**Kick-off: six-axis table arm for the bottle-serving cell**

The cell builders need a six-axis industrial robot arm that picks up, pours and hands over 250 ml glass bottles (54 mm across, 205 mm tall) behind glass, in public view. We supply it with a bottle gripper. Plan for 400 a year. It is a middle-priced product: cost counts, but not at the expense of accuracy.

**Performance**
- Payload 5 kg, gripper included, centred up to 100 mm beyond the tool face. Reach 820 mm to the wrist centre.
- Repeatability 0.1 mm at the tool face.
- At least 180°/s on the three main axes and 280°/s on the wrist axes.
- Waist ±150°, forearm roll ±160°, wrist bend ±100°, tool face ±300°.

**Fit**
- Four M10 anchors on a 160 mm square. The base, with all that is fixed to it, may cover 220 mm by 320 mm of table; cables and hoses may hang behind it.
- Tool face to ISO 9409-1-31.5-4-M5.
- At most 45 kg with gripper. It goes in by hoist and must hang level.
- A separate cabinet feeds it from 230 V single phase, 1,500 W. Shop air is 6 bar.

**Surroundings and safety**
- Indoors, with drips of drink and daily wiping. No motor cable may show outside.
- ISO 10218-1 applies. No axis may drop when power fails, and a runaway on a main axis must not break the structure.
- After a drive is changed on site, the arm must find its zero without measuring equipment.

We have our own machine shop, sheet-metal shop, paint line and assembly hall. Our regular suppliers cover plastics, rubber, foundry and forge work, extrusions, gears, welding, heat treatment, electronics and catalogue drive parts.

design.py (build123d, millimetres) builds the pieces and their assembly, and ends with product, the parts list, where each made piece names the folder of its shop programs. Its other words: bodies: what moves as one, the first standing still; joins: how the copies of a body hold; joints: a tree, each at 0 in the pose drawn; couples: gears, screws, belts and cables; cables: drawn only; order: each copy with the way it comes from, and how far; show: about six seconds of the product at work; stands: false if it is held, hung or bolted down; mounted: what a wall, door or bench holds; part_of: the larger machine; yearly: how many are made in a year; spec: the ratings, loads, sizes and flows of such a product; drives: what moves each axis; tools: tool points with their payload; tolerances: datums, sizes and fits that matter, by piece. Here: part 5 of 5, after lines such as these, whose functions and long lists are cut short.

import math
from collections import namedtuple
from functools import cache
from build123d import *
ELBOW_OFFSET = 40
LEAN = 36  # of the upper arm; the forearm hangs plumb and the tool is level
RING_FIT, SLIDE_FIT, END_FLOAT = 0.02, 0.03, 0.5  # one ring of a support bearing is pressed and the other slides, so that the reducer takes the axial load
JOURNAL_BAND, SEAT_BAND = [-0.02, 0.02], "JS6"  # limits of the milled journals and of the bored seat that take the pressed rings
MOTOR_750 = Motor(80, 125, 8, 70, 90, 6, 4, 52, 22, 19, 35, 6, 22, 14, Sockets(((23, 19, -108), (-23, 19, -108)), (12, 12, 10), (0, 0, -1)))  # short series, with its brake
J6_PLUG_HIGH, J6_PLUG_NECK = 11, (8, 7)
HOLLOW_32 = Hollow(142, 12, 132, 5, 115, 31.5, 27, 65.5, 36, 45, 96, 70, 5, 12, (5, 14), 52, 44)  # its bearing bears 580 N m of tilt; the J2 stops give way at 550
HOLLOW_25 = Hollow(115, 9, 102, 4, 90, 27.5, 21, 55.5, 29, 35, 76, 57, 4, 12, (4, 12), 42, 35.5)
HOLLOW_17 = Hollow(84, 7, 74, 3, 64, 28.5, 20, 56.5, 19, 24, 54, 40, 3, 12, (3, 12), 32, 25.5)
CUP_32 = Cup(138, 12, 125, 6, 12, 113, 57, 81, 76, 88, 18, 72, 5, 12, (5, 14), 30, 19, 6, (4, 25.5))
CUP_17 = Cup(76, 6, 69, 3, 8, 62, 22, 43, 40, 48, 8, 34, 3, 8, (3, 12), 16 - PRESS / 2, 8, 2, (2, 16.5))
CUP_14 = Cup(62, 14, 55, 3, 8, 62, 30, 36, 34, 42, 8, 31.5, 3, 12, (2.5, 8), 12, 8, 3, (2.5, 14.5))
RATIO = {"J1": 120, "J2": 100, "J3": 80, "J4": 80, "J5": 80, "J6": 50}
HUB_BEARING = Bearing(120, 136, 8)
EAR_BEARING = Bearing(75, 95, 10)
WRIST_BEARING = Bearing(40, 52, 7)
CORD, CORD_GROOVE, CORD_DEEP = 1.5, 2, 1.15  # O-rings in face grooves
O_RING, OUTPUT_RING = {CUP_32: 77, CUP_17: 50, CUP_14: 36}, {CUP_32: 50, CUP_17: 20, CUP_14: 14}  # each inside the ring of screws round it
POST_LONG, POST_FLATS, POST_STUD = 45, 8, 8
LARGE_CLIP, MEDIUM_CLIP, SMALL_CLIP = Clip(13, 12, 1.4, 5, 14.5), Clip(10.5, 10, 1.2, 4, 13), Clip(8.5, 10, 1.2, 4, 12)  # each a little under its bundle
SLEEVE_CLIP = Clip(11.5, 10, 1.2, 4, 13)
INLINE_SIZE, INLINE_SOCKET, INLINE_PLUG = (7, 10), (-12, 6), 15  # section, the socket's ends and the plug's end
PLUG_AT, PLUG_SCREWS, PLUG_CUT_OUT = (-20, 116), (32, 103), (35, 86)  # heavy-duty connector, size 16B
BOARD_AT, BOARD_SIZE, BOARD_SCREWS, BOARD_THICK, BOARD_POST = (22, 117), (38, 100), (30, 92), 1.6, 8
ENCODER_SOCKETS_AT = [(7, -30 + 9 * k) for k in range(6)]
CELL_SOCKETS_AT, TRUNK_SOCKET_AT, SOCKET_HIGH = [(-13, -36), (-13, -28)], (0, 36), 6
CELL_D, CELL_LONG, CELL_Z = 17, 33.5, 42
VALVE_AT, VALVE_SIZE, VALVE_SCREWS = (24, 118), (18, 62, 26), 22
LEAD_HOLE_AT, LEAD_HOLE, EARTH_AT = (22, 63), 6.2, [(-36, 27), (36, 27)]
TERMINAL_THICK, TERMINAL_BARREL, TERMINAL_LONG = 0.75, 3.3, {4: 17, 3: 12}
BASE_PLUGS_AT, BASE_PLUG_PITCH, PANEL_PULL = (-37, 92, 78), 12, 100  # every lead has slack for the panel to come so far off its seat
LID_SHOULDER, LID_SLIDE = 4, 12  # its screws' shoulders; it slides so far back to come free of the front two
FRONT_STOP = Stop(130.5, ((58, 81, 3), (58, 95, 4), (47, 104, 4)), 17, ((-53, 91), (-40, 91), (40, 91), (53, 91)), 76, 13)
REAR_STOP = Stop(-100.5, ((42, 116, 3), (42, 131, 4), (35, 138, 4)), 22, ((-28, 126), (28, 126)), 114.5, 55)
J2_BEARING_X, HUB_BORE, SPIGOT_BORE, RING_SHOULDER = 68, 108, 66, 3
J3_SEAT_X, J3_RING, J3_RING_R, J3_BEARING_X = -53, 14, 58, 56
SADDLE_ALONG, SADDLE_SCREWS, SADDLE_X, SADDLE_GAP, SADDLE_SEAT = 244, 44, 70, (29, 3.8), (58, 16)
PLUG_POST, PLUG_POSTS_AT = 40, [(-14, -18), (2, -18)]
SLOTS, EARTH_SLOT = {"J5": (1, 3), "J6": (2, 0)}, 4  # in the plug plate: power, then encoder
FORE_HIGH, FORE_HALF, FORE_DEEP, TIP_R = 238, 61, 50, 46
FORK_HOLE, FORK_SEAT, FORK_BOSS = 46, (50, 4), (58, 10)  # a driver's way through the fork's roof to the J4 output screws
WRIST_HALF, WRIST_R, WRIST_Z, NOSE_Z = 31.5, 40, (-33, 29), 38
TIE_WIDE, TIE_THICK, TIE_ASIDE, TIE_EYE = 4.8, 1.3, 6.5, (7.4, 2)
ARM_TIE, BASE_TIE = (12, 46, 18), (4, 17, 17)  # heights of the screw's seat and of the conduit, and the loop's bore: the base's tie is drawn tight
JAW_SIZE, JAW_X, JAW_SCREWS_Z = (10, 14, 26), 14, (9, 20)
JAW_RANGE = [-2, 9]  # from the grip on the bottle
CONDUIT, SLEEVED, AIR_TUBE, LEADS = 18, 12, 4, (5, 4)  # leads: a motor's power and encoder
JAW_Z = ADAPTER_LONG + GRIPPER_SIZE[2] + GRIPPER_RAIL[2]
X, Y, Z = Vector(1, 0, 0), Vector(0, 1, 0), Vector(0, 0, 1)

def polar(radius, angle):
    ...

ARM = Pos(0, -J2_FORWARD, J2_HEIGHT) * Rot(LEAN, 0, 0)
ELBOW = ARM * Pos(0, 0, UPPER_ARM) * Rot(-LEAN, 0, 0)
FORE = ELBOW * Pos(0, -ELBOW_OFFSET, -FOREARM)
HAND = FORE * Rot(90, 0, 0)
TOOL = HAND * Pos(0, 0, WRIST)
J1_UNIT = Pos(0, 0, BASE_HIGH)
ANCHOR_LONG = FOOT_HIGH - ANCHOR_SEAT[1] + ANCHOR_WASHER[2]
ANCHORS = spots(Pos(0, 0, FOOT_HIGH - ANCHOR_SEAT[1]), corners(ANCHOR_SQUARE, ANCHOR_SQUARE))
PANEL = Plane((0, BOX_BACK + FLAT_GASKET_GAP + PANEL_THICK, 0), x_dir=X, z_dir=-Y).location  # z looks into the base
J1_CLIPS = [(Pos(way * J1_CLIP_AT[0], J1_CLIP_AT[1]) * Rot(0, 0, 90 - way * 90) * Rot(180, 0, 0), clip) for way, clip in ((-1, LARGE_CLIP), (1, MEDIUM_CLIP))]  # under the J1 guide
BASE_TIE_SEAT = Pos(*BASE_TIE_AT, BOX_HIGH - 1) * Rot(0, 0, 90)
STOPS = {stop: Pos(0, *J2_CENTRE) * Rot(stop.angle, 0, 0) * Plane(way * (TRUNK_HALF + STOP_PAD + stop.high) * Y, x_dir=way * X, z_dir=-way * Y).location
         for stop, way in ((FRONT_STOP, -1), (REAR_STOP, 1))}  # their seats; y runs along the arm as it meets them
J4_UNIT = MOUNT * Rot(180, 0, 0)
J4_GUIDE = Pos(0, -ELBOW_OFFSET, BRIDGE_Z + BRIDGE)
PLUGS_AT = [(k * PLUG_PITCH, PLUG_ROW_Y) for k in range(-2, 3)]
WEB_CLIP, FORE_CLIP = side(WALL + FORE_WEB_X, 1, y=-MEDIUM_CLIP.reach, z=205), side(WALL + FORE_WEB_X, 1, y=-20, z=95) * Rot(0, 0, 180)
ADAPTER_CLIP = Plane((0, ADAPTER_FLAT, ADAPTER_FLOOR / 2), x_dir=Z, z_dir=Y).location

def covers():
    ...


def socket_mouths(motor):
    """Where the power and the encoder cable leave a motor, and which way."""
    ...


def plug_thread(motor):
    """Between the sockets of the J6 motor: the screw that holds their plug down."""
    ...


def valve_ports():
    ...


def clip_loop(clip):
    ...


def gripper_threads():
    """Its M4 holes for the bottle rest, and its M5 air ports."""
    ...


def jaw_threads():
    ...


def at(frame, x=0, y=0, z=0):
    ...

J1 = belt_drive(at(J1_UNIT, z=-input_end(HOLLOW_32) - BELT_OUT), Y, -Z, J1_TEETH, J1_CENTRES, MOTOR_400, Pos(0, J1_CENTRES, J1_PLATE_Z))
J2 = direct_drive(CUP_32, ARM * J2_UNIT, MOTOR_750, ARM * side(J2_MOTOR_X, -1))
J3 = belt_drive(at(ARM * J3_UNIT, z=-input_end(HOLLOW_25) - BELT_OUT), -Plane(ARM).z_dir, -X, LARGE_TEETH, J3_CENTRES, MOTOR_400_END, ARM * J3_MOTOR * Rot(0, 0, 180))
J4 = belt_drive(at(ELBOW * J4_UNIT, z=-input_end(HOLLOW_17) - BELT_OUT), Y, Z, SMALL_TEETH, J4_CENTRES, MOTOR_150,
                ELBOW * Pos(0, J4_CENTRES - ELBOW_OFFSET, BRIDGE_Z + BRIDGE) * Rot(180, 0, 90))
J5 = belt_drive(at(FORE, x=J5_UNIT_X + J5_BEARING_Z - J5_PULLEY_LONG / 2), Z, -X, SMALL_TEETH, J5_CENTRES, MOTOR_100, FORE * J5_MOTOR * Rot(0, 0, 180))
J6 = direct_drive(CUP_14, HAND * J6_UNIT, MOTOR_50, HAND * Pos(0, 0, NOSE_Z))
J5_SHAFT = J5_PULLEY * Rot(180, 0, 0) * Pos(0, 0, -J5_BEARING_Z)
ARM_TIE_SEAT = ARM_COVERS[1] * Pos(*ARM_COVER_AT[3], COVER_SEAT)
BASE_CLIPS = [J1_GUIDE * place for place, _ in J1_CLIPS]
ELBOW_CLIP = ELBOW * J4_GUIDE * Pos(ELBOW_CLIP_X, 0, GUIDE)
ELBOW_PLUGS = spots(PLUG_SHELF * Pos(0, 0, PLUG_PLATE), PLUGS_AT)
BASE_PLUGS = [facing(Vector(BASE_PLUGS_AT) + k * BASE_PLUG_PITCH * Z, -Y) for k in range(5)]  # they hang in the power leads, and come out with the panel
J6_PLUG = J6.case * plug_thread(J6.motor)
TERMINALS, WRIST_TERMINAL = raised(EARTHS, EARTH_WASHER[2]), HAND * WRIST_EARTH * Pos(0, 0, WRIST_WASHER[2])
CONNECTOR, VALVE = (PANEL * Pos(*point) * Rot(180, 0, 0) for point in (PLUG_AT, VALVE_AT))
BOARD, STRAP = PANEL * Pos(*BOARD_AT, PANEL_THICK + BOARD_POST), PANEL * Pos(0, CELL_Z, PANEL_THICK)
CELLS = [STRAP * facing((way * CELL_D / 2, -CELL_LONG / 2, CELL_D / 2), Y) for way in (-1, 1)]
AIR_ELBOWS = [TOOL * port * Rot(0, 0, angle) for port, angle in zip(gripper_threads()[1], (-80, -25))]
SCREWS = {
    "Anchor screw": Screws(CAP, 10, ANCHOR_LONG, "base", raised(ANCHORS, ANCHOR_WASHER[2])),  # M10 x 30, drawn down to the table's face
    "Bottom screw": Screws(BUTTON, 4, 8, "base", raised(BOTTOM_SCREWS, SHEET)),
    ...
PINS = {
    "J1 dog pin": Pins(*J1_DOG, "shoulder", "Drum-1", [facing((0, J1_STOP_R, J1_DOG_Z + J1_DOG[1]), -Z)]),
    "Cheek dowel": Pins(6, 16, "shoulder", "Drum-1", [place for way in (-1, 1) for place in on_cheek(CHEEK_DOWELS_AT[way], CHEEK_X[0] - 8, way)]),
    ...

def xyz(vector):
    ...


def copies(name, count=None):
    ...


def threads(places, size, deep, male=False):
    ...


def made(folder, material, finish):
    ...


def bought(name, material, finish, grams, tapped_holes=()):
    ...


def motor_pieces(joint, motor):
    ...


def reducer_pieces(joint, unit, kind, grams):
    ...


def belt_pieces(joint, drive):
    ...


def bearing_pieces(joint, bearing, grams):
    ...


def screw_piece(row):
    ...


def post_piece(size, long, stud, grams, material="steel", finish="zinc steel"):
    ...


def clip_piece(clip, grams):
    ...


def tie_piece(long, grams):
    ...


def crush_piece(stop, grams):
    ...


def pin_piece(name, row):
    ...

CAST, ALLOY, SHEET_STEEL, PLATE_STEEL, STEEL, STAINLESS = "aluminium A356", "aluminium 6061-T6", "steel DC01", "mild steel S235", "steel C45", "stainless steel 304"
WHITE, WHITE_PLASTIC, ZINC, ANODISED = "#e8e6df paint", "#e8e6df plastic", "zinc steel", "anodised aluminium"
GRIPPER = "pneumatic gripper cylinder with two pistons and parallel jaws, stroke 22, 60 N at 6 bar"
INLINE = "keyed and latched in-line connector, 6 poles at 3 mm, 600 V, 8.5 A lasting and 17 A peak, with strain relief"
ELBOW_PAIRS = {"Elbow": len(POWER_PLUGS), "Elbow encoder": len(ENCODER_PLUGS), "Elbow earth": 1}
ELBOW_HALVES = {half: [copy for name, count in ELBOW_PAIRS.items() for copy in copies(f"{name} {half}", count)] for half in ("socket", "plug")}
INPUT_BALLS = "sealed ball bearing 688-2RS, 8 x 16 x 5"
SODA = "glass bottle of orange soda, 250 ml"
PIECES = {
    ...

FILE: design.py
    **{f"{name.title()} gasket": made(f"{name}_gasket", "foam", "light grey foam") for name in covers()},
    "Gripper adapter": made("gripper_adapter", ALLOY, ANODISED),
    "Finger": made("finger", ALLOY, ANODISED),
    "Grip pad": made("grip_pad", "rubber", "#b9b49c rubber"),
    "Bottle rest": made("bottle_rest", STAINLESS, "stainless steel"),
    **motor_pieces("J1", J1.motor), **reducer_pieces("J1", HOLLOW_32, "hollow unit 32", (2500, 800, 350)), **belt_pieces("J1", J1),
    **motor_pieces("J2", J2.motor), **reducer_pieces("J2", J2.unit, "cup unit 32", (2150, 750, 300)), **bearing_pieces("J2", HUB_BEARING, (82, 58)),
    **motor_pieces("J3", J3.motor), **reducer_pieces("J3", HOLLOW_25, "hollow unit 25", (1428, 420, 200)), **belt_pieces("J3", J3), **bearing_pieces("J3", EAR_BEARING, (86, 60)),
    **motor_pieces("J4", J4.motor), **reducer_pieces("J4", HOLLOW_17, "hollow unit 17", (700, 200, 100)), **belt_pieces("J4", J4),
    **motor_pieces("J5", J5.motor), **reducer_pieces("J5", CUP_17, "flat cup unit 17", (290, 110, 50)), **belt_pieces("J5", J5), **bearing_pieces("J5", WRIST_BEARING, (20, 13)),
    **motor_pieces("J6", J6.motor), **reducer_pieces("J6", J6.unit, "cup unit 14", (310, 90, 35)),
    "Input bearing": bought(INPUT_BALLS, "bearing steel", "ground steel", 2.6),
    "Input bearing inner ring": bought(INPUT_BALLS, "bearing steel", "ground steel", 1.2),
    **{f"{joint} O-ring": {"bought": f"ORING {O_RING[unit]}x{CORD}"} for joint, unit in (("J2", CUP_32), ("J5", CUP_17), ("J6", CUP_14))},
    **{f"{joint} output ring": {"bought": f"ORING {OUTPUT_RING[unit]}x{CORD}"} for joint, unit in (("J2", CUP_32), ("J5", CUP_17), ("J6", CUP_14))},
    "J2 seal": bought("lip seal 22 x 35 x 7, FKM", "rubber", "black rubber", 9),
    "J5 seal": bought("lip seal 10 x 14 x 3, FKM", "rubber", "black rubber", 0.5),
    "J6 seal": bought("lip seal 10 x 18 x 4, FKM", "rubber", "black rubber", 2),
    "J2 washer": bought("shaft end washer 5.5 x 25 x 2", "steel", ZINC, 7),
    "J5 washer": bought("shaft end washer 3.2 x 10 x 1", "steel", ZINC, 0.5),
    "J6 washer": bought("shaft end washer 3.2 x 10 x 1", "steel", ZINC, 0.5),
    "J5 retaining ring": {**bought("internal circlip 16 x 1 of constant section, without lugs, for a DIN 472 groove", "spring steel", "black steel", 0.6), "flexible": True},
    "J5 key": bought("parallel key 2 x 2 x 6, form A", "steel", "bright steel", 0.2),
    "J1 post": post_piece(5, POST_LONG, POST_STUD, 19),
    "J4 post": post_piece(5, POST_LONG, POST_STUD, 6.5, "aluminium", "aluminium"),
    "Board post": post_piece(3, BOARD_POST, 4, 1.6),
    "Plug post": post_piece(3, PLUG_POST, 4, 7.5),
    "Front crush block": crush_piece(FRONT_STOP, 12),
    "Rear crush block": crush_piece(REAR_STOP, 9),
    "Fork plug": bought(f"push-in blanking plug for a {FORK_HOLE} mm hole, EPDM", "rubber", "light grey rubber", 7),
    "Anchor washer": {"bought": "ISO7089 M10", "finish": "stainless steel"},
    "Base socket": bought(f"{INLINE}, coding X", "PA66", "black plastic", 2),
    "Base plug": bought(f"{INLINE}, coding X", "PA66", "black plastic", 1.5),
    **{f"{name} {half}": bought(f"{INLINE}, coding {coding}, panel mount", "PA66", "black plastic", grams)
       for name, coding in zip(ELBOW_PAIRS, "XYZ") for half, grams in (("socket", 2), ("plug", 1.5))},
    "Connector": bought("heavy-duty connector 16B, 400 V 16 A, bulkhead housing with earthed frame: 20 power contacts, 12 for brakes, 25 for signals", "aluminium", "grey paint", 290),
    "J6 plug": bought("keyed motor plug for power and encoder, 250 V 3 A, with one hold-down screw and two cable glands", "PBT", "black plastic", 4),
    "Cell": bought("encoder backup pack 3.6 V, lithium, shrink-sleeved all over, with leads and plug", "PVC", "#6a4fb0 plastic", 17),
    "Valve": bought("5/2 solenoid valve 24 V 1 W, push-in ports for 4 mm tube", "aluminium", "light grey paint", 80),
    "Grommet": bought("grommet for a 3 mm cable in a 6.2 mm hole, 4 mm panel", "rubber", "black rubber", 0.2),
    "Cell foam": bought("self-adhesive foam tape 15 x 1.5, 28 long", "foam", "black foam", 0.1),
    "Ring terminal": bought("insulated crimp lug with an M4 ring, for 0.5 to 1.5 mm2", "copper, tinned", "tin", 0.6),
    "Earth washer": bought("toothed lock washer M4, 4.3 x 8 x 0.5, which bites through paint", "steel", ZINC, 0.1),
    "Wrist terminal": bought("insulated crimp lug with an M3 ring, for 0.5 to 1.5 mm2", "copper, tinned", "tin", 0.4),
    "Wrist earth washer": bought("toothed lock washer M3, 3.2 x 6 x 0.4, which bites through paint", "steel", ZINC, 0.06),
    "Motor tie": {**bought(f"cable tie {TIE_WIDE} x 250, heat-stabilised nylon, 220 N", "PA66", "black plastic", 1.6), "flexible": True},
    "Base tie": tie_piece(160, 1),
    "Arm tie": tie_piece(200, 1.5),
    "Tie mount": bought("cable tie mount for an M4 screw", "PA6", "white plastic", 1),
    "Saddle": bought(f"flat cable saddle for a band of {SADDLE_GAP[0]} x 4, screws {SADDLE_SCREWS} apart", "PA6", "black plastic", 2),
    "Base clip": clip_piece(LARGE_CLIP, 1.4),
    "Elbow clip": clip_piece(LARGE_CLIP, 1.4),
    "Encoder clip": clip_piece(MEDIUM_CLIP, 1),
    "Web clip": clip_piece(MEDIUM_CLIP, 1),
    "Wrist clip": clip_piece(SMALL_CLIP, 0.9),
    "Sleeve clip": clip_piece(SLEEVE_CLIP, 1.1),
    "Gripper": bought(GRIPPER, "aluminium", ANODISED, 480, threads(gripper_threads()[0], 4, 9) + threads(gripper_threads()[1], 5, 6)),
    "Gripper jaw": bought(GRIPPER, "stainless steel", "bright steel", 30, threads(jaw_threads(), 4, JAW_SIZE[0])),
    "Air elbow": bought("push-in elbow M5 for 4 mm tube", "PBT", "black plastic", 4, threads([Location()], 5, 4, True)),
    "Bottle": {**bought(SODA, "glass", "clear", 190), "prop": True},
    "Drink": {**bought(SODA, "water", "#d8c000 plastic", 250), "prop": True},
    **{name: screw_piece(row) for name, row in SCREWS.items()},
    "Anchor screw": {**bought("anchor screw M10 x 30, its part above the table", "stainless steel", "stainless steel", 21, threads([Location()], 10, ANCHOR_LONG, True)), "hosted": True},
    **{name: pin_piece(name, row) for name, row in PINS.items()},
}

# ---------------------------------------------------------------- what moves as one; a name without a number means its only copy
LINKS = {
    "base": ["Base"],
    "shoulder": ["J1 reducer output", "Drum", "J1 tube", "Drum lid", "Lid gasket", "Harness bush", "Front crush block", "Stop pad", "Rear crush block", "Rear pad", "Drive cheek", "Support cheek",
                 *copies("Shoulder gasket", 2), *copies("Shoulder cover", 2), "Earth washer-3", "Ring terminal-3", "J2 bearing", "J2 reducer output", "J2 output ring"],
    "upper arm": ["Upper arm", "Support ear", "J3 stop pin", "Saddle", *copies("Arm gasket", 2), *copies("Arm cover", 2), "Arm tie", "J2 bearing inner ring", "J2 reducer", "J2 adapter", "J2 O-ring",
                  "J2 seal", "J2 motor", "Hub bush", "Motor tie", "J3 reducer", "J3 belt", "J3 motor", "J3 plate", "J3 bearing"],
    "elbow": ["Elbow housing", "J3 reducer output", "J3 bearing inner ring", "Elbow gasket", "Elbow cover", "Cap gasket", "Elbow cap", *copies("Tie mount", 2), "J4 mount",
              *copies("J4 post", 3), "J4 bridge", "J4 guide", "Elbow clip", *copies("Plug post", 2), "Plug plate", *ELBOW_HALVES["socket"], *ELBOW_HALVES["plug"], "J4 reducer", "J4 belt", "J4 motor"],
    "forearm": ["Forearm", "Fork plug", "J4 reducer output", "Neck", "J4 tube", *copies("Forearm gasket", 2), *copies("Forearm cover", 2), "Trunnion", "Web clip", "Wrist clip", "J5 bearing inner ring",
                "J5 reducer", "J5 cap", "J5 O-ring", "J5 seal", "Input bearing-1", "J5 retaining ring", "J5 belt", "J5 motor", "J5 plate"],
    "wrist": ["Wrist body", "J5 reducer output", "J5 bearing", "Input bearing-2", "Wrist gasket", "Wrist cap", "J6 reducer", "J6 adapter", "J6 O-ring", "J6 seal", "J6 motor", "J6 plug",
              "J5 output ring", "Wrist earth washer", "Wrist terminal"],
    "flange": ["Tool flange", "J6 reducer output", "J6 output ring", "Gripper adapter", "Sleeve clip", "Gripper", *copies("Air elbow", 2), "Bottle rest", "Bottle", "Drink"],
    "right jaw": ["Gripper jaw-1", "Finger-1", "Grip pad-1"],
    "left jaw": ["Gripper jaw-2", "Finger-2", "Grip pad-2"],
    "J1 input": ["J1 reducer input", "J1 pulley"],
    "J3 input": ["J3 reducer input", "Large pulley"],
    "J4 input": ["J4 reducer input", "J4 pulley"],
    "J5 input": ["J5 shaft", "J5 reducer input", "J5 pulley", *copies("J5 key", 2), *copies("Input bearing inner ring", 2), *copies("J5 washer", 2)],
    **{f"{joint} rotor": [f"{joint} motor shaft", f"{joint} motor pulley"] for joint in ("J1", "J3", "J4", "J5")},
    **{f"{joint} rotor": [f"{joint} motor shaft", f"{joint} reducer input", f"{joint} washer"] for joint in ("J2", "J6")},
}


def numbered(names):
    return [name if name[0] == "@" or name.rpartition("-")[2].isdigit() else f"{name}-1" for name in names]


def body(link):
    return numbered(LINKS[link]) + [copy for name, row in {**SCREWS, **PINS}.items() if row.body == link for copy in copies(name)]


# ---------------------------------------------------------------- axes; ranges count from the pose drawn
Axle = namedtuple("Axle", "on moves at axis range rated peak speed")
AXES = {
    "J1": Axle("base", "shoulder", at(J1_UNIT), Z, [-170, 170], 67, 155, 240),
    "J2": Axle("shoulder", "upper arm", at(ARM), X, [-100 - LEAN, 130 - LEAN], 137, 330, 200),
    "J3": Axle("upper arm", "elbow", at(ELBOW), -X, [-60 + 90 - LEAN, 190 + 90 - LEAN], 63, 135, 250),
    "J4": Axle("elbow", "forearm", at(ELBOW * J4_UNIT), -Z, [-185, 185], 16, 43, 320),
    "J5": Axle("forearm", "wrist", at(FORE), X, [-120 + 90, 120 + 90], 16, 43, 320),
    "J6": Axle("wrist", "flange", at(TOOL), -Y, [-360, 360], 5.4, 18, 500),
}
BELTED = {"J1": (J1, "J1 pulley-1"), "J3": (J3, "Large pulley-1"), "J4": (J4, "J4 pulley-1"), "J5": (J5, "J5 pulley-1")}
JAWS = {"right jaw": ("Gripper jaw-1", X), "left jaw": ("Gripper jaw-2", -X)}


def hinge(name, on, moves, point, axis):
    return {"name": name, "type": "hinge", "on": on, "moves": moves, "at": xyz(point), "axis": xyz(axis)}


# J1 and J3 end at their crush posts and J2 at its crush blocks, just beyond these ranges; the controller alone limits J4, J5 and J6.
# The J1 stop takes the rated load at full speed. Those of J2 and J3 take it at half speed with the drive still pushing at its peak, and the controller slows both before their ends.
JOINTS = [{**hinge(name, axle.on, axle.moves, axle.at, axle.axis), "range": axle.range} for name, axle in AXES.items()]
JOINTS += [{"name": name, "type": "slide", "on": "flange", "moves": name, "at": xyz(at(TOOL, z=JAW_Z)), "axis": xyz(way), "range": JAW_RANGE} for name, (_, way) in JAWS.items()]
JOINTS += [hinge("J2 rotor", "upper arm", "J2 rotor", at(J2.shaft), X), hinge("J6 rotor", "wrist", "J6 rotor", at(J6.shaft), -Y)]
COUPLES = [{"follows": f"{name} rotor", "drive": name, "ratio": way * RATIO[name], "between": [f"{name} reducer input-1", f"{name} reducer output-1"], "unit": True} for name, way in (("J2", 1), ("J6", -1))]
for name, (drive, wheel) in BELTED.items():
    axle = AXES[name]
    JOINTS += [hinge(f"{name} input", axle.on, f"{name} input", at(drive.wheel), axle.axis), hinge(f"{name} rotor", axle.on, f"{name} rotor", at(drive.shaft), axle.axis)]
    COUPLES += [{"follows": f"{name} input", "drive": name, "ratio": -RATIO[name], "between": [f"{name} reducer input-1", f"{name} reducer output-1"], "unit": True},
                {"follows": f"{name} rotor", "drive": f"{name} input", "between": [f"{name} motor pulley-1", wheel], "belt": f"{name} belt-1"}]

DRIVES = [{"joint": name, "by": [f"{name} motor-1", f"{name} motor shaft-1"], "rated": axle.rated, "peak": axle.peak, "speed": axle.speed, "brake": True} for name, axle in AXES.items()]
DRIVES += [{"joint": name, "by": ["Gripper-1", jaw], "rated": 60, "peak": 60, "speed": 100} for name, (jaw, _) in JAWS.items()]

PRESSED = [("J1 stop pin", "Base"), ("Stop sleeve", "J1 stop pin"), ("Harness bush", "Drum"), ("Hub bush", "Upper arm"), ("J3 stop pin", "Support ear"), ("Fork plug", "Forearm"),
           ("J2 seal", "J2 adapter"), ("J5 seal", "J5 cap"), ("J6 seal", "J6 adapter"), ("J2 bearing inner ring", "Upper arm"), ("J3 bearing inner ring", "Elbow housing"), ("J5 bearing", "Wrist body"),
           ("Input bearing-1", "J5 cap"), ("Input bearing-2", "J5 reducer output"), *[(copy, row.tight_in) for name, row in PINS.items() for copy in copies(name)]]
SNAPPED = [("J1 tube", "Drum"), ("J4 tube", "Neck"), ("J5 retaining ring", "J5 cap"), *[(copy, "Plug plate") for copy in ELBOW_HALVES["socket"]]]
GLUED = [("Grip pad-1", "Finger-1"), ("Grip pad-2", "Finger-2"), ("Cell foam", "Cell strap"), ("Stop pad", "Front crush block"), ("Rear pad", "Rear crush block")]
# The bottle stands on its rest, and the pads' friction holds it when the hand tilts
JOINS = [[*numbered(pair), how] for how, pairs in (("press", PRESSED), ("snap", SNAPPED), ("glue", GLUED), ("tie", [("Motor tie", "J2 motor")]), ("rests", [("Bottle", "Bottle rest")])) for pair in pairs]
RING_SEATS = {
    "Upper arm": (J2_BEARING_X + HUB_BEARING.wide / 2, HUB_BEARING.bore + RING_FIT, JOURNAL_BAND),
    "Elbow housing": (J3_BEARING_X + EAR_BEARING.wide / 2, EAR_BEARING.bore + RING_FIT, JOURNAL_BAND),
    "Wrist body": (WRIST_HALF - WRIST_BEARING.wide / 2, WRIST_BEARING.od - RING_FIT, SEAT_BAND),
}
TOLERANCES = {name: {"features": [{"at": [x, d / 2, 0], "size": band}]} for name, (x, d, band) in RING_SEATS.items()}


# ---------------------------------------------------------------- order of assembly
def put(names, way=None, travel=60):
    """A step: one name or a list, and the way that it comes from, or a list of moves from its place outward."""
    step = {"put": numbered([names] if isinstance(names, str) else names)}
    if isinstance(way, list):
        return [{**step, "path": [xyz(move) for move in way]}]
    return [{**step, "from": xyz(way), "travel": travel} if way else step]


def fit(name):
    """Steps that drive screws or pins home, those that point one way together."""
    row, ways = {**SCREWS, **PINS}[name], {}
    for copy, place in zip(copies(name), row.places):
        ways.setdefault(tuple(xyz(Plane(place).z_dir)), []).append(copy)
    return [{"put": names, "from": list(way), "travel": row.long + (14 if "cap" in name or "cover" in name else 2)} for way, names in ways.items()]


def anchors():
    """Washers and screws come in from the side, under the shoulder, and then go down."""
    return [step for name, up in (("Anchor washer", 3), ("Anchor screw", ANCHOR_LONG + 1)) for copy, place in zip(copies(name, 4), ANCHORS)
            for step in put(copy, [up * Z, 40 * Vector(*list(place.position)[:2]).normalized()])]


def group(name, *steps):
    return [{"group": name, "steps": sum(steps, [])}]


def motor(joint):
    return [f"{joint} motor", f"{joint} motor shaft"]


def reducer(joint):
    return [f"{joint} reducer", f"{joint} reducer output", f"{joint} reducer input"]


def bearing(joint):
    return [f"{joint} bearing", f"{joint} bearing inner ring"]


def belt(joint):
    return [{"put": [f"{joint} belt-1"], "in_place": "wound"}]  # it is endless, and slipped over the motor's pulley while the plate is loose


def motor_on_plate(joint, drive, plate, *more):
    way = Plane(drive.case).z_dir
    return group(f"{joint} motor", put(plate), put(motor(joint), -way, 40), fit(f"{joint} motor screw"), put(f"{joint} motor pulley", way, 30), fit(f"{joint} set screw"), *more)


def on_output(joint):
    """The dowel clocks a link on its reducer, and the screws follow."""
    return fit(f"{joint} output dowel") + fit(f"{joint} output screw")


def motor_on_reducer(joint, drive):
    way = Plane(drive.case).z_dir
    return group(f"{joint} drive", put(f"{joint} adapter"), put(f"{joint} seal", -way, 15), put(f"{joint} O-ring", way, 10), put(motor(joint), -way, 45), fit(f"{joint} motor screw"),
                 put(reducer(joint), way, 35), put(f"{joint} washer", way, 40), fit(f"{joint} end screw"))


def crush_stop(stop, crusher, pad, screws):
    way = Plane(STOPS[stop]).z_dir
    return put(crusher, way, 10) + put(pad, way, 10) + put(screws, way, stop.high + 10)


def plugged_in(pairs, way, travel):
    return [step for name, count in pairs.items() for k in range(count) for step in put([f"{name} socket-{k + 1}", f"{name} plug-{k + 1}"], way, travel)]


def covered(gasket, cover, ways):
    return [step for k, way in enumerate(ways) for step in put(f"{gasket}-{k + 1}", way, 20) + put(f"{cover}-{k + 1}", way, 30)]


# The harness is threaded and plugged link by link, before panel and covers close; cables have no step of their own
ORDER = sum([
    put("Base"), put(reducer("J1"), Z), fit("J1 flange screw"), put("J1 stop pin", Z, 50), put("Stop sleeve", Z, 30), put(copies("J1 post", 4), -Z, 12),
    motor_on_plate("J1", J1, "J1 plate", belt("J1")), put("@J1 motor", [-3 * Z, -35 * Y, -180 * Z]), put("J1 pulley", -Z, 170), fit("J1 pulley screw"), fit("J1 plate screw"),
    group("drum", put("Drum"), fit("J1 dog pin")), put("@drum", Z, 40), on_output("J1"), put("J1 tube", Z, 150), put("J1 guide", -Z, 140), fit("J1 guide screw"),
    put(["Base clip", "Encoder clip"], -Z, 20), fit("Base clip screw"), fit("Encoder clip screw"), put("Harness bush", X, 20), put("Lid gasket", Z, 10), put(copies("Lid screw")[::2], Z, 10),
    crush_stop(FRONT_STOP, "Front crush block", "Stop pad", copies("Pad screw")[:4]), fit("Cheek dowel"), put("Drive cheek", -X, 30), fit("Drive cheek screw"), put("J2 output ring", X, 40),
    motor_on_reducer("J2", J2), motor_on_plate("J3", J3, "J3 plate"),
    group("upper arm", put("Upper arm"), put("@J2 drive", -X, 200), fit("J2 flange screw"), put(reducer("J3"), X), fit("J3 flange screw"), put("@J3 motor", -X, 160),
          put("Large pulley", -X, 20), fit("J3 pulley screw"), belt("J3"), fit("J3 plate screw"), put(bearing("J2"), X, 35)),
    put("@upper arm", X, 220), on_output("J2"), put("Support cheek", X, 40), fit("Support cheek screw"), fit("Eye plug"), fit("Cheek plug"),
    group("elbow", put("Elbow housing"), put(bearing("J3"), X, 15)), put("@elbow", X, 150), on_output("J3"), fit("Ear dowel"),
    group("ear", put("Support ear"), put("J3 stop pin", -X, 32)), put("@ear", X, 40), fit("Ear screw"),
    group("J4 gearing", put("J4 mount"), fit("Mount dowel"), put(reducer("J4"), -Z, 45), fit("J4 flange screw"), put("J4 pulley", Z, 10), fit("J4 pulley screw"), put(copies("J4 post", 3), Z, 12)),
    put("@J4 gearing", -Z), fit("Mount screw"), motor_on_plate("J4", J4, "J4 bridge", belt("J4")), put("@J4 motor", Z, 130), fit("Bridge screw"),
    group("neck", put("Neck"), fit("J4 output dowel"), put("J4 tube", -Z, 160)),
    group("forearm", put("Forearm"), fit("Port plug"), fit("Neck dowel"), put("@neck", Z, 20), put(copies("Neck screw"), Z, 100), fit("Neck plug")),
    put("@forearm", -Z, 100), put(copies("J4 output screw"), -Z, 260), put("Fork plug", -Z, 20), put("J4 guide", Z, 110), fit("J4 guide screw"),
    group("J5 gearing", put("J5 shaft"), put(["Input bearing-1", "Input bearing inner ring-1"], -X, 20), put(copies("J5 key", 2), Plane(J5_SHAFT).x_dir, 5), put("J5 cap", X, 30), put("J5 retaining ring", -X, 15), put("J5 seal", X, 30),
          put("J5 O-ring", X, 30), put(reducer("J5"), X, 30), put(["Input bearing-2", "Input bearing inner ring-2"], X, 10), put("J5 pulley", -X, 15), put("J5 washer-1", -X, 5), put("J5 washer-2", X, 5),
          fit("J5 end screw")),
    group("wrist body", put("Wrist body"), put(bearing("J5"), X, 10), fit("J6 dowel"), put("J5 output ring", -X, 10)), motor_on_plate("J5", J5, "J5 plate"), motor_on_reducer("J6", J6),
    group("flange", put("Tool flange"), put("J6 output dowel", Y, 10), put("J6 output ring", Y, 10)),
    put("@wrist body", -Z, 100), put("@J5 gearing", -X, 45), fit("J5 flange screw"), on_output("J5"), put("Trunnion", X, 40), fit("Trunnion screw"),
    put("@J5 motor", -X, 120), belt("J5"), fit("J5 plate screw"), put("@J6 drive", -Y, 100), fit("J6 flange screw"), put("@flange", -Y, 10), fit("J6 output screw"),
    put("Hub bush", X, 40), [{"put": ["Motor tie-1"], "in_place": "tied"}], put("Earth washer-3", X, 5), put("Ring terminal-3", X, 5), fit("Cheek earth screw"), put("Saddle", X, 30), fit("Saddle screw"),
    put("Elbow clip", Z, 100), fit("Elbow clip screw"), put("Web clip", X, 100), fit("Web clip screw"), put("Wrist clip", X, 100), fit("Wrist clip screw"),
    put(copies("Plug post", 2), Z, 90), put("Plug plate", Z, 50), fit("Plug plate screw"), plugged_in(ELBOW_PAIRS, Z, 60),
    put("Drum lid", [LID_SLIDE * Y, 3 * Z, 110 * Y]), put(copies("Lid screw")[1::2], Z, 10), crush_stop(REAR_STOP, "Rear crush block", "Rear pad", copies("Pad screw")[4:]),
    put("J6 plug", X, 45), fit("J6 plug screw"), put("Wrist earth washer", Y, 5), put("Wrist terminal", Y, 15), fit("Wrist earth screw"),
    group("strap", put("Cell strap"), put("Cell foam", Y, 20)),
    group("panel", put("Connector panel"), put("Grommet", Y, 8), put("Connector", Y, 30), fit("Connector screw"), put(copies("Board post", 4), -Y, 8), put("Encoder board", -Y, 20),
          fit("Board screw"), put("Cell-1", -Y, 20), put("Cell-2", -Y, 20), put("@strap", -Y, 25), fit("Strap screw"), put("Valve", Y, 20), fit("Valve screw"),
          put(copies("Earth washer", 2), -Y, 5), put(copies("Ring terminal", 2), -Y, 5), fit("Earth screw")),
    put("Panel gasket", Y, 10), plugged_in({"Base": len(BASE_PLUGS)}, Y, PANEL_PULL), put("@panel", Y, PANEL_PULL), fit("Panel screw"), put("Bottom plate", -Z, 10), fit("Bottom screw"),
    covered("Shoulder gasket", "Shoulder cover", (-X, X)), fit("Shoulder cover screw"), covered("Arm gasket", "Arm cover", (-X, X)), fit("Arm cover screw"),
    covered("Elbow gasket", "Elbow cover", [-Y]), fit("Elbow cover screw"), put(copies("Tie mount", 2), -Y, 10), fit("Tie mount screw"), covered("Cap gasket", "Elbow cap", [Z]), fit("Elbow cap screw"),
    covered("Forearm gasket", "Forearm cover", (-X, X)), fit("Forearm cover screw"), covered("Wrist gasket", "Wrist cap", [Y]), fit("Wrist cap screw"),
    anchors(), put("Base tie", Z, 10), fit("Base tie screw"), put("Arm tie", X, 15), fit("Arm tie screw"),
    group("adapter", put("Gripper adapter"), put("Tool pin", Y, 15)), put("@adapter", -Y, 15), fit("Adapter screw"), put(["Gripper", *copies("Gripper jaw", 2)], -Y, 10), put(copies("Gripper screw"), -Y, 110),
    put(copies("Air elbow", 2), Z, 8), put("Sleeve clip", Z, 20), fit("Sleeve clip screw"), put("Bottle rest", -Z, 10), fit("Rest screw"),
    put("Finger-1", X, 10), fit("Right finger screw"), put("Finger-2", -X, 10), fit("Left finger screw"), put("Grip pad-1", -X, 10), put("Grip pad-2", X, 10), put(["Bottle", "Drink"], Z, 120),
], [])

# ---------------------------------------------------------------- cables
# Supply, all from the controller's cabinet through the base's connector:
#   200 V three-phase from six servo drives: J1 and J3 2.8 A (8.4 peak), J2 5.1 A (15 peak), J4 and J5 1.1 A (3.3 peak), J6 0.6 A (1.8 peak)
#   24 V, 2.5 A: six brakes, each on its drive's brake output, and the gripper's valve on a digital output
#   5 V, 0.6 A: six encoders, each on its drive's serial input; 3.6 V, 0.3 mA from the two cells keeps their turn counters
#   The connector's 16 A contacts take the 18 phases; 12 more take the brakes, and 18 of the small ones encoders and valve. The motors' earth cores end on its frame.
# Each motor has an orange lead (three phases and earth of 0.5 mm2, for J2 0.75 mm2; two brake cores) and a green one (5 V, data, cell).
# They are no jacketed cables: their fine-stranded ETFE cores, 1.3 to 1.5 across, lie loose and greased in a thin braided sleeve, and slide over each other as a joint twists them.
# Every link clamps the harness, and between two clamps it has a free loop for the joint's whole range.
# Behind the connector panel every lead hangs in a service loop. The power leads part at plugs there, and the forearm's leads at plugs in the elbow, so that the J1 and J4 belts go over their ends.
# The green ones plug into the encoder board, and a grey cable leads on from it to the connector.
# The drives watch each motor's current and cut out on overload.
# The stop buttons on pendant and cabinet open two contactors there, which cut the drives and let the brakes fall in.
# Shop air at 6 bar enters the valve's middle port; without current the valve keeps the jaws shut.
# Its two outlets feed the gripper through unbroken tubes, which are not drawn where they run inside conduit and sleeve
# The air line is clamped at both ends, by the base's tie and the adapter's clip, so that its weight and pull stay off the tubes.
# The conduit's loop behind the base makes 1200 mm from tie to tie, and gives J1 its whole range at any J2.
# At the hand it is dressed for serving bottles: the cell's program turns J4 and J6 by 100 degrees at most
WORLD = Location()
COLOURS, EARTH = ("orange rubber", "green rubber"), "green and yellow plastic"
Lane = namedtuple("Lane", "j1 band j3 j4", defaults=(None, None))  # a lead's place in the bundles through J1, J3 and J4, and across the flat band in the upper arm
LANES = {  # power, then encoder
    "J2": (Lane((-5.2, 2.6), -23), Lane((1.2, 1.1), 23)),
    "J4": (Lane((0.6, -5.8), -14.5, (-2.1, -3.6)), Lane((-6.1, -1.8), -10, (-4.6, 0.1))),
    "J5": (Lane((2.2, 5.4), -5.5, (2.9, -3), (-1.4, 2.6)), Lane((-3.8, -5.1), -1, (-0.7, 0.7), (3, 1.7))),
    "J6": (Lane((4.9, -3.2), 3.5, (3.6, 2), (1.5, -2.6)), Lane((-2.2, 6), 8, (0, 4.6), (-3.1, -1.5))),
    "J3": (Lane((5.6, 1.7), 12.5), Lane((-2.1, -1.2), 17)),
}
EARTH_LANE = Lane((0.7, -2.2), -18, (-3.6, 3.4), (-1.6, -4.1))


def via(link, frame, point, way):
    place = frame * Pos(*point)
    return [link, xyz(place.position), xyz((at(place, *way) - place.position).normalized())]


def beside(link, frame, point, way, offset, across=Y):
    """A point of one cable in a bundle, whose rows lie along across."""
    way = Vector(way).normalized()
    return via(link, frame, Plane(point, x_dir=across - way * across.dot(way), z_dir=way).from_local_coords(offset), way)


def clipped(link, place, clip, way, offset):
    """A point of one cable in a P-clip, through which it runs along y (way 1) or against it."""
    return via(link, place, clip_loop(clip) + Vector(-offset[1], 0, offset[0]), way * Y)


def plugged(link, drive, kind):
    point, way = socket_mouths(drive.motor)[kind]
    return via(link, drive.case, point, -way)


def on_board(point):
    return via("base", BOARD, (*point, BOARD_THICK + SOCKET_HIGH), Z)


def on_connector(x, z, way=1):
    return via("base", PANEL, (PLUG_AT[0] + x, PLUG_AT[1] + z, 18), way * Z)


def on_terminal(link, place, way, size=4):
    return via(link, place, (0, TERMINAL_LONG[size], TERMINAL_BARREL / 2), way * Y)


def bundled(link, frame, turns, offset, across=Y):
    return [beside(link, frame, point, way, offset, across) for point, way in turns]


def at_socket(link, place):
    return via(link, place, (0, 0, INLINE_SOCKET[0]), Z)


def at_plug(link, place):
    return via(link, place, (0, 0, INLINE_PLUG), Z)


def service_loop(kind, offset):
    """Down beside the J1 motor and up to a clip: the slack that lets the connector panel come off."""
    hand = 2 * kind - 1
    turns = (((48 * hand, 52, 50), -Z), ((59 * hand, 36, 26), (0.55 * hand, -0.8, 0)), ((70 * hand, 20, 52), Z), ((56 * hand, 30, 102), (-0.35 * hand, 0, 1)))
    return bundled("base", WORLD, turns, offset, Vector(0.8 * hand, 0.55, 0))


def through_j1(kind, offset, lane):
    """From a clip in the base in a hanging loop, up the J1 tube and out through the bush in the drum's window: 440 mm take the twist."""
    hand = 2 * kind - 1
    loop = (((47 * hand, -45, 88), -Z), ((34 * hand, -22, 28), (-0.6 * hand, 0.8, 0)), ((9 * hand, 0, 62), (-0.2 * hand, 0.1, 1)))
    turns = (((0, 0, 231), Z), ((24, -3, 252), X), ((51, -4, 250), X), ((59, -4, 250), X), ((85, -10, 271), (0.35, -0.3, 0.9)))
    return [clipped("base", BASE_CLIPS[kind], J1_CLIPS[kind][1], hand, offset), *bundled("base", WORLD, loop, offset, X), beside("base", WORLD, (0, 0, 126), Z, lane.j1), *bundled("shoulder", WORLD, turns, lane.j1)]


def in_cheek(lane):
    """Up the support cheek's cable way, and in a bow under its cover that opens and closes as J2 turns."""
    return [beside("shoulder", WORLD, (95, -17, 294), (0.45, 0, 0.9), lane.j1), via("shoulder", WORLD, (106, 0.6 * lane.band - 14, 334), (0, -0.3, 1))]


def through_hub(t):
    """Round the tail of the J2 motor, along its flat under the hub's bush, and into the trunk."""
    flat = MOTOR_750.side / 2 + 2.2
    return [via("upper arm", ARM, point, way) for point, way in (((107, t, 25), Z), ((90, t, flat), -X), ((62, t, flat), -X), ((36, t, 100), (-0.1, 0, 1)), ((29, t, 152), Z), ((53, t, 181), (1, 0, 0.4)))]


def through_j3(lane):
    """From the saddle in a bow under the arm's cover, and through the J3 spigot to the elbow's clip."""
    t, across = lane.band + 4.5, SADDLE_X + 2.2
    band = [via("upper arm", ARM, point, Z) for point in ((across, t, SADDLE_ALONG - 34), (across, t, SADDLE_ALONG + 6), (92, t, 316))]
    turns = (((66, 2, 0), (-1, -0.1, 0)), ((37, -14, -4), (-0.5, -0.85, 0)))
    return band + bundled("elbow", ELBOW, turns, lane.j3, Z) + [clipped("elbow", ELBOW_CLIP, LARGE_CLIP, -1, lane.j3)]


def to_socket(slot):
    """From the elbow's clip along the J4 guide, and up to a socket of the plug plate."""
    x, y = PLUGS_AT[slot]
    along = [via("elbow", ELBOW * J4_GUIDE, (x + 18, y + 1, 9 + 4.5 * slot), (-1, -0.1, 0))] if x <= 0 else []
    return along + [at_socket("elbow", ELBOW_PLUGS[slot])]


def through_j4(slot, lane):
    """From its plug in an arch under the elbow's cap, and down the J4 tube to the clip in the forearm: 300 mm take the twist."""
    x, y = PLUGS_AT[slot]
    arch_top = via("elbow", ELBOW, ((x + lane.j4[0]) / 2, (y - lane.j4[1]) / 2 - ELBOW_OFFSET, 68), (lane.j4[0] - x, -lane.j4[1] - y, 0))
    down = bundled("elbow", ELBOW, (((0, -ELBOW_OFFSET, 44), -Z), ((0, -ELBOW_OFFSET, -12), -Z)), lane.j4, X)
    return [at_plug("elbow", ELBOW_PLUGS[slot]), arch_top, *down, beside("forearm", FORE, (0, 0, FORE_HIGH + 55), -Z, lane.j4, X), clipped("forearm", FORE * WEB_CLIP, MEDIUM_CLIP, -1, lane.j4)]


def through_j5(offset):
    """Past the J5 motor to the last clip, and in a loop round the trunnion under the right cover: 300 mm wind and unwind as J5 turns."""
    turns = (((5, -20, 74), (1, 0.5, 0)), ((50, 12, 60), (0.3, 0.5, -0.8)), ((51, 31, 4), -Z), ((56, 2, -33), (0.2, -1, 0)), ((62, -22, -22), (0.05, -0.3, 1)))
    return [beside("forearm", FORE, (-27, -32, 150), -Z, offset), clipped("forearm", FORE * FORE_CLIP, SMALL_CLIP, 1, offset), *bundled("forearm", FORE, turns, offset, X + Z / 2)]


def bonding_routes():
    """Shoulder and hand have an earth lead of their own, from lug to lug; every other link is earthed by its motor's case."""
    up = [on_terminal("base", TERMINALS[1], 1), via("base", WORLD, (40, 116, 62), (0.2, -1, 0.6)), via("base", WORLD, (47, 80, 88), -Y), *service_loop(1, (0, 0)), *through_j1(1, (0, 0), EARTH_LANE)]
    up += [via("shoulder", WORLD, (99, -34, 293), (0.5, -0.8, 0.3)), on_terminal("shoulder", TERMINALS[2], -1)]
    on = [on_terminal("shoulder", TERMINALS[2], 1), in_cheek(EARTH_LANE)[1], *through_hub(EARTH_LANE.band), *through_j3(EARTH_LANE), *to_socket(EARTH_SLOT)]
    hand = [*through_j4(EARTH_SLOT, EARTH_LANE), *through_j5((0.5, 3.4))]
    corner = (((44, -10, 0), -X), ((23, -13.5, -5), (-0.7, -0.4, -0.6)), ((16.5, -16.5, -26), -Z), ((0, -20.7, -37), -X))
    return [up, on, hand + [via("wrist", HAND, point, way) for point, way in corner] + [on_terminal("wrist", WRIST_TERMINAL, -1, 3)]]

def j1_route(kind):
    """The J1 motor's leads hang in their service loops between motor and panel."""
    if kind:
        loop = (((6, 106, 72), (-1, 0, -0.7)), ((-18, 106, 42), -Z), ((10, 106, 18), X), ((42, 106, 32), (0.2, -0.3, 1)))
    else:
        loop = (((-27, 112, 46), -Z), ((8, 114, 17), X), ((47, 112, 44), Z))
    start = on_board(ENCODER_SOCKETS_AT[0]) if kind else on_connector(4, -38)
    return [start, *[via("base", WORLD, point, way) for point, way in loop], plugged("base", J1, kind)]


def motor_routes(joint, kind):
    """The way of a motor's power (0) or encoder (1) lead, in its lengths from plug to plug."""
    if joint == "J1":
        return [j1_route(kind)]
    row, lane, hand = list(LANES).index(joint), LANES[joint][kind], 2 * kind - 1
    offset = polar(0.82 * LEADS[kind], 90 + 72 * row)
    if kind:
        before, route = [], [on_board(ENCODER_SOCKETS_AT[row + 1]), via("base", WORLD, (41, 84, 92 + 7 * row), -Y)]
    else:
        before, route = [[on_connector(-12, 9 * row - 30), at_socket("base", BASE_PLUGS[row])]], [at_plug("base", BASE_PLUGS[row])]
    route += service_loop(kind, offset) + through_j1(kind, offset, lane) + in_cheek(lane)
    if joint == "J2":
        return before + [route + [via("upper arm", ARM, (107, lane.band, 2), Z), plugged("upper arm", J2, kind)]]
    route += through_hub(lane.band)
    if joint == "J3":
        return before + [route[:-1] + [via("upper arm", ARM, (46, lane.band, 179), (0.7, 0, 0.7)), plugged("upper arm", J3, kind)]]
    route += through_j3(lane)
    if joint == "J4":
        return before + [route + [via("elbow", ELBOW, (34, -62 - 5 * kind, 16), Z), via("elbow", ELBOW, (33, -38, 41 + 15 * kind), (0, 1, 0.2)), plugged("elbow", J4, kind)]]
    before, route = before + [route + to_socket(SLOTS[joint][kind])], through_j4(SLOTS[joint][kind], lane)
    if joint == "J5":
        return before + [route + [plugged("forearm", J5, kind)]]
    gland = via("wrist", J6_PLUG, (0, J6.motor.sockets.at[kind][2] - plug_thread(J6.motor).position.Z, J6_PLUG_HIGH + J6_PLUG_NECK[1]), -Z)
    return before + [route + through_j5((2.1 * hand, -0.4)) + [gland]]


def cable(d, finish, *through):
    return {"d": d, "finish": finish, "through": list(through)}


def gripper_tube(k):
    """From the sleeve's end once round the adapter, and on to its port."""
    turn = [via("flange", TOOL * Rot(0, 0, max(90 * n, SLEEVE_END)), (0, 30 + 1.5 * (not n), 15 + 4.2 * k + 2 * n), (-1, 0, 0.05)) for n in range(4)]
    onward = [((24, 30, 27), (-0.4, 0.9, 0.2)), ((15, 44, 40), (-0.1, 0.1, 1))] if k else [((33, 22, 25), (0.3, 0.8, 0.5)), ((34, 30, 43), (-0.3, 0, 1))]
    return cable(AIR_TUBE, "black plastic", *turn, *[via("flange", TOOL, point, way) for point, way in onward], via("flange", AIR_ELBOWS[k], (0, 15, 11), -Y))


CONDUIT_LOOP = [((-130, 180, 206), (-0.55, 0.85, 0)), ((-172, 285, 204), (-0.1, 1, 0)), ((-105, 358, 206), X), ((-25, 298, 208), (0.55, -0.85, 0)), ((70, 178, 208), (0.7, -0.7, -0.1))]
SLEEVE_END = 25  # degrees round the adapter, past its clip
CONDUIT_START, SLEEVE_START = via("base", BASE_TIE_SEAT, (0, -14, BASE_TIE[1]), Y), via("elbow", WORLD, (70, -369, 567), (0.05, 0, -1))
CABLES = [cable(LEADS[kind], COLOURS[kind], *route) for joint in AXES for kind in (0, 1) for route in motor_routes(joint, kind)] + [
    cable(6, "grey rubber", on_board(TRUNK_SOCKET_AT), via("base", WORLD, (2, 108, 170), -X), on_connector(2, 34, -1)),
    cable(3, EARTH, on_connector(-12, -38), via("base", WORLD, (-33, 115, 67), -Z), on_terminal("base", TERMINALS[0], -1)),
    *[cable(2, EARTH, *route) for route in bonding_routes()],
    cable(3, "black rubber", on_connector(12, -40), via("base", WORLD, (7, 112, 68), X), via("base", PANEL, (*LEAD_HOLE_AT, 10), -Z), via("base", PANEL, (*LEAD_HOLE_AT, 0), -Z), via("base", VALVE, (0, VALVE_SIZE[1] / 2 + 13, 11), -Y)),
    *[cable(1.2, colour, via("base", cell, (2 * pole, 0, CELL_LONG), Z), via("base", BOARD, (x + pole - 4, y - 6, 15), Y), via("base", BOARD, (x + pole, y, BOARD_THICK + SOCKET_HIGH), -Z))
      for cell, (x, y) in zip(CELLS, CELL_SOCKETS_AT) for pole, colour in ((-1, "red plastic"), (1, "black plastic"))],
    cable(AIR_TUBE, "black plastic", via("base", VALVE * valve_ports()[2], (0, 0, 10), Z), via("base", WORLD, (55, 192, 92), (1, -0.3, 0)), via("base", WORLD, (76, 176, 112), Z),
          via("base", WORLD, (62, 160, 190), (-0.3, -0.7, 0.6)), via("base", WORLD, (22, 122, 202), -X), CONDUIT_START),
    cable(AIR_TUBE, "black plastic", via("base", VALVE * valve_ports()[0], (0, 0, 10), Z), via("base", WORLD, (30, 198, 166), (0.2, -0.2, 1)), via("base", WORLD, (26, 146, 202), (-0.3, -1, 0)), CONDUIT_START),
    cable(CONDUIT, "black rubber", CONDUIT_START, via("base", BASE_TIE_SEAT, (0, 16, BASE_TIE[1]), Y), *[via("base", WORLD, point, way) for point, way in CONDUIT_LOOP],
          via("shoulder", WORLD, (132, 62, 220), (0.4, -0.8, 0.5)),
          via("upper arm", WORLD, (150, -92, 450), (0, -0.5, 0.85)), via("upper arm", ARM_TIE_SEAT, (0, TIE_ASIDE, ARM_TIE[1]), Y), via("elbow", WORLD, (134, -276, 676), (-0.25, -0.6, 0.8)),
          via("elbow", WORLD, (103, -352, 716), (-0.5, -0.85, -0.2)), via("elbow", WORLD, (74, -393, 632), (0, 0.3, -1)), SLEEVE_START),
    cable(SLEEVED, "black rubber", SLEEVE_START, via("forearm", WORLD, (88, -359, 381), (0.08, 0.08, -1)), via("forearm", WORLD, (102, -333, 250), -Z),
          via("forearm", WORLD, (82, -372, 212), (-0.7, -0.7, 0.1)), via("flange", TOOL, (40, 8, 12), (-0.55, 0.8, 0.1)), clipped("flange", TOOL * ADAPTER_CLIP, SLEEVE_CLIP, -1, (0, 0)),
          via("flange", TOOL * Rot(0, 0, SLEEVE_END), (0, 31.5, 17), -X)),
    gripper_tube(0), gripper_tube(1),
]

product = {
    "name": "Six-axis table robot arm with bottle gripper",
    "yearly": 400,
    "pieces": PIECES,
    "bodies": {link: body(link) for link in LINKS},
    "joins": JOINS,
    "joints": JOINTS,
    "couples": COUPLES,
    "drives": DRIVES,
    "tools": [{"on": "Tool flange-1", "at": xyz(at(TOOL)), "payload_kg": 5}],
    "cables": CABLES,
    "order": ORDER,
    "tolerances": TOLERANCES,
    "stands": False,
    "part_of": "bottle-serving cell, to whose table it is bolted",
    "mounted": ["Base-1"],
    "show": [{"move": {"J2": -25, "J3": 20, "J5": 45}, "seconds": 1},
             {"move": {"J1": 85, "J2": 0, "J3": 55, "J5": 55}, "seconds": 1.2},
             {"move": {"J4": 20, "J6": 100}, "seconds": 0.9},
             {"move": {"J4": 0, "J6": 0}, "seconds": 0.7},
             {"move": {"J1": -85, "J2": 18, "J3": 22, "J5": 4}, "seconds": 1.4},
             {"move": {"right jaw": JAW_RANGE[1], "left jaw": JAW_RANGE[1]}, "seconds": 0.3},
             {"move": {"right jaw": 0, "left jaw": 0}, "seconds": 0.3},
             {"move": {"J1": 0, "J2": 0, "J3": 0, "J5": 0}, "seconds": 1}],
    # The mass is an estimate: 35 kg for the arm and 1.5 kg for gripper and bottle.
    # Volts and watts are what the cabinet draws for this arm; the arm itself gets the rails listed above the cables
    "spec": {"grams": 36500, "volts": 230, "watts": 1500, "mates": [["Tool flange-1", "PCD 31.5"], ["Base-1", "holes 160"]]},
}
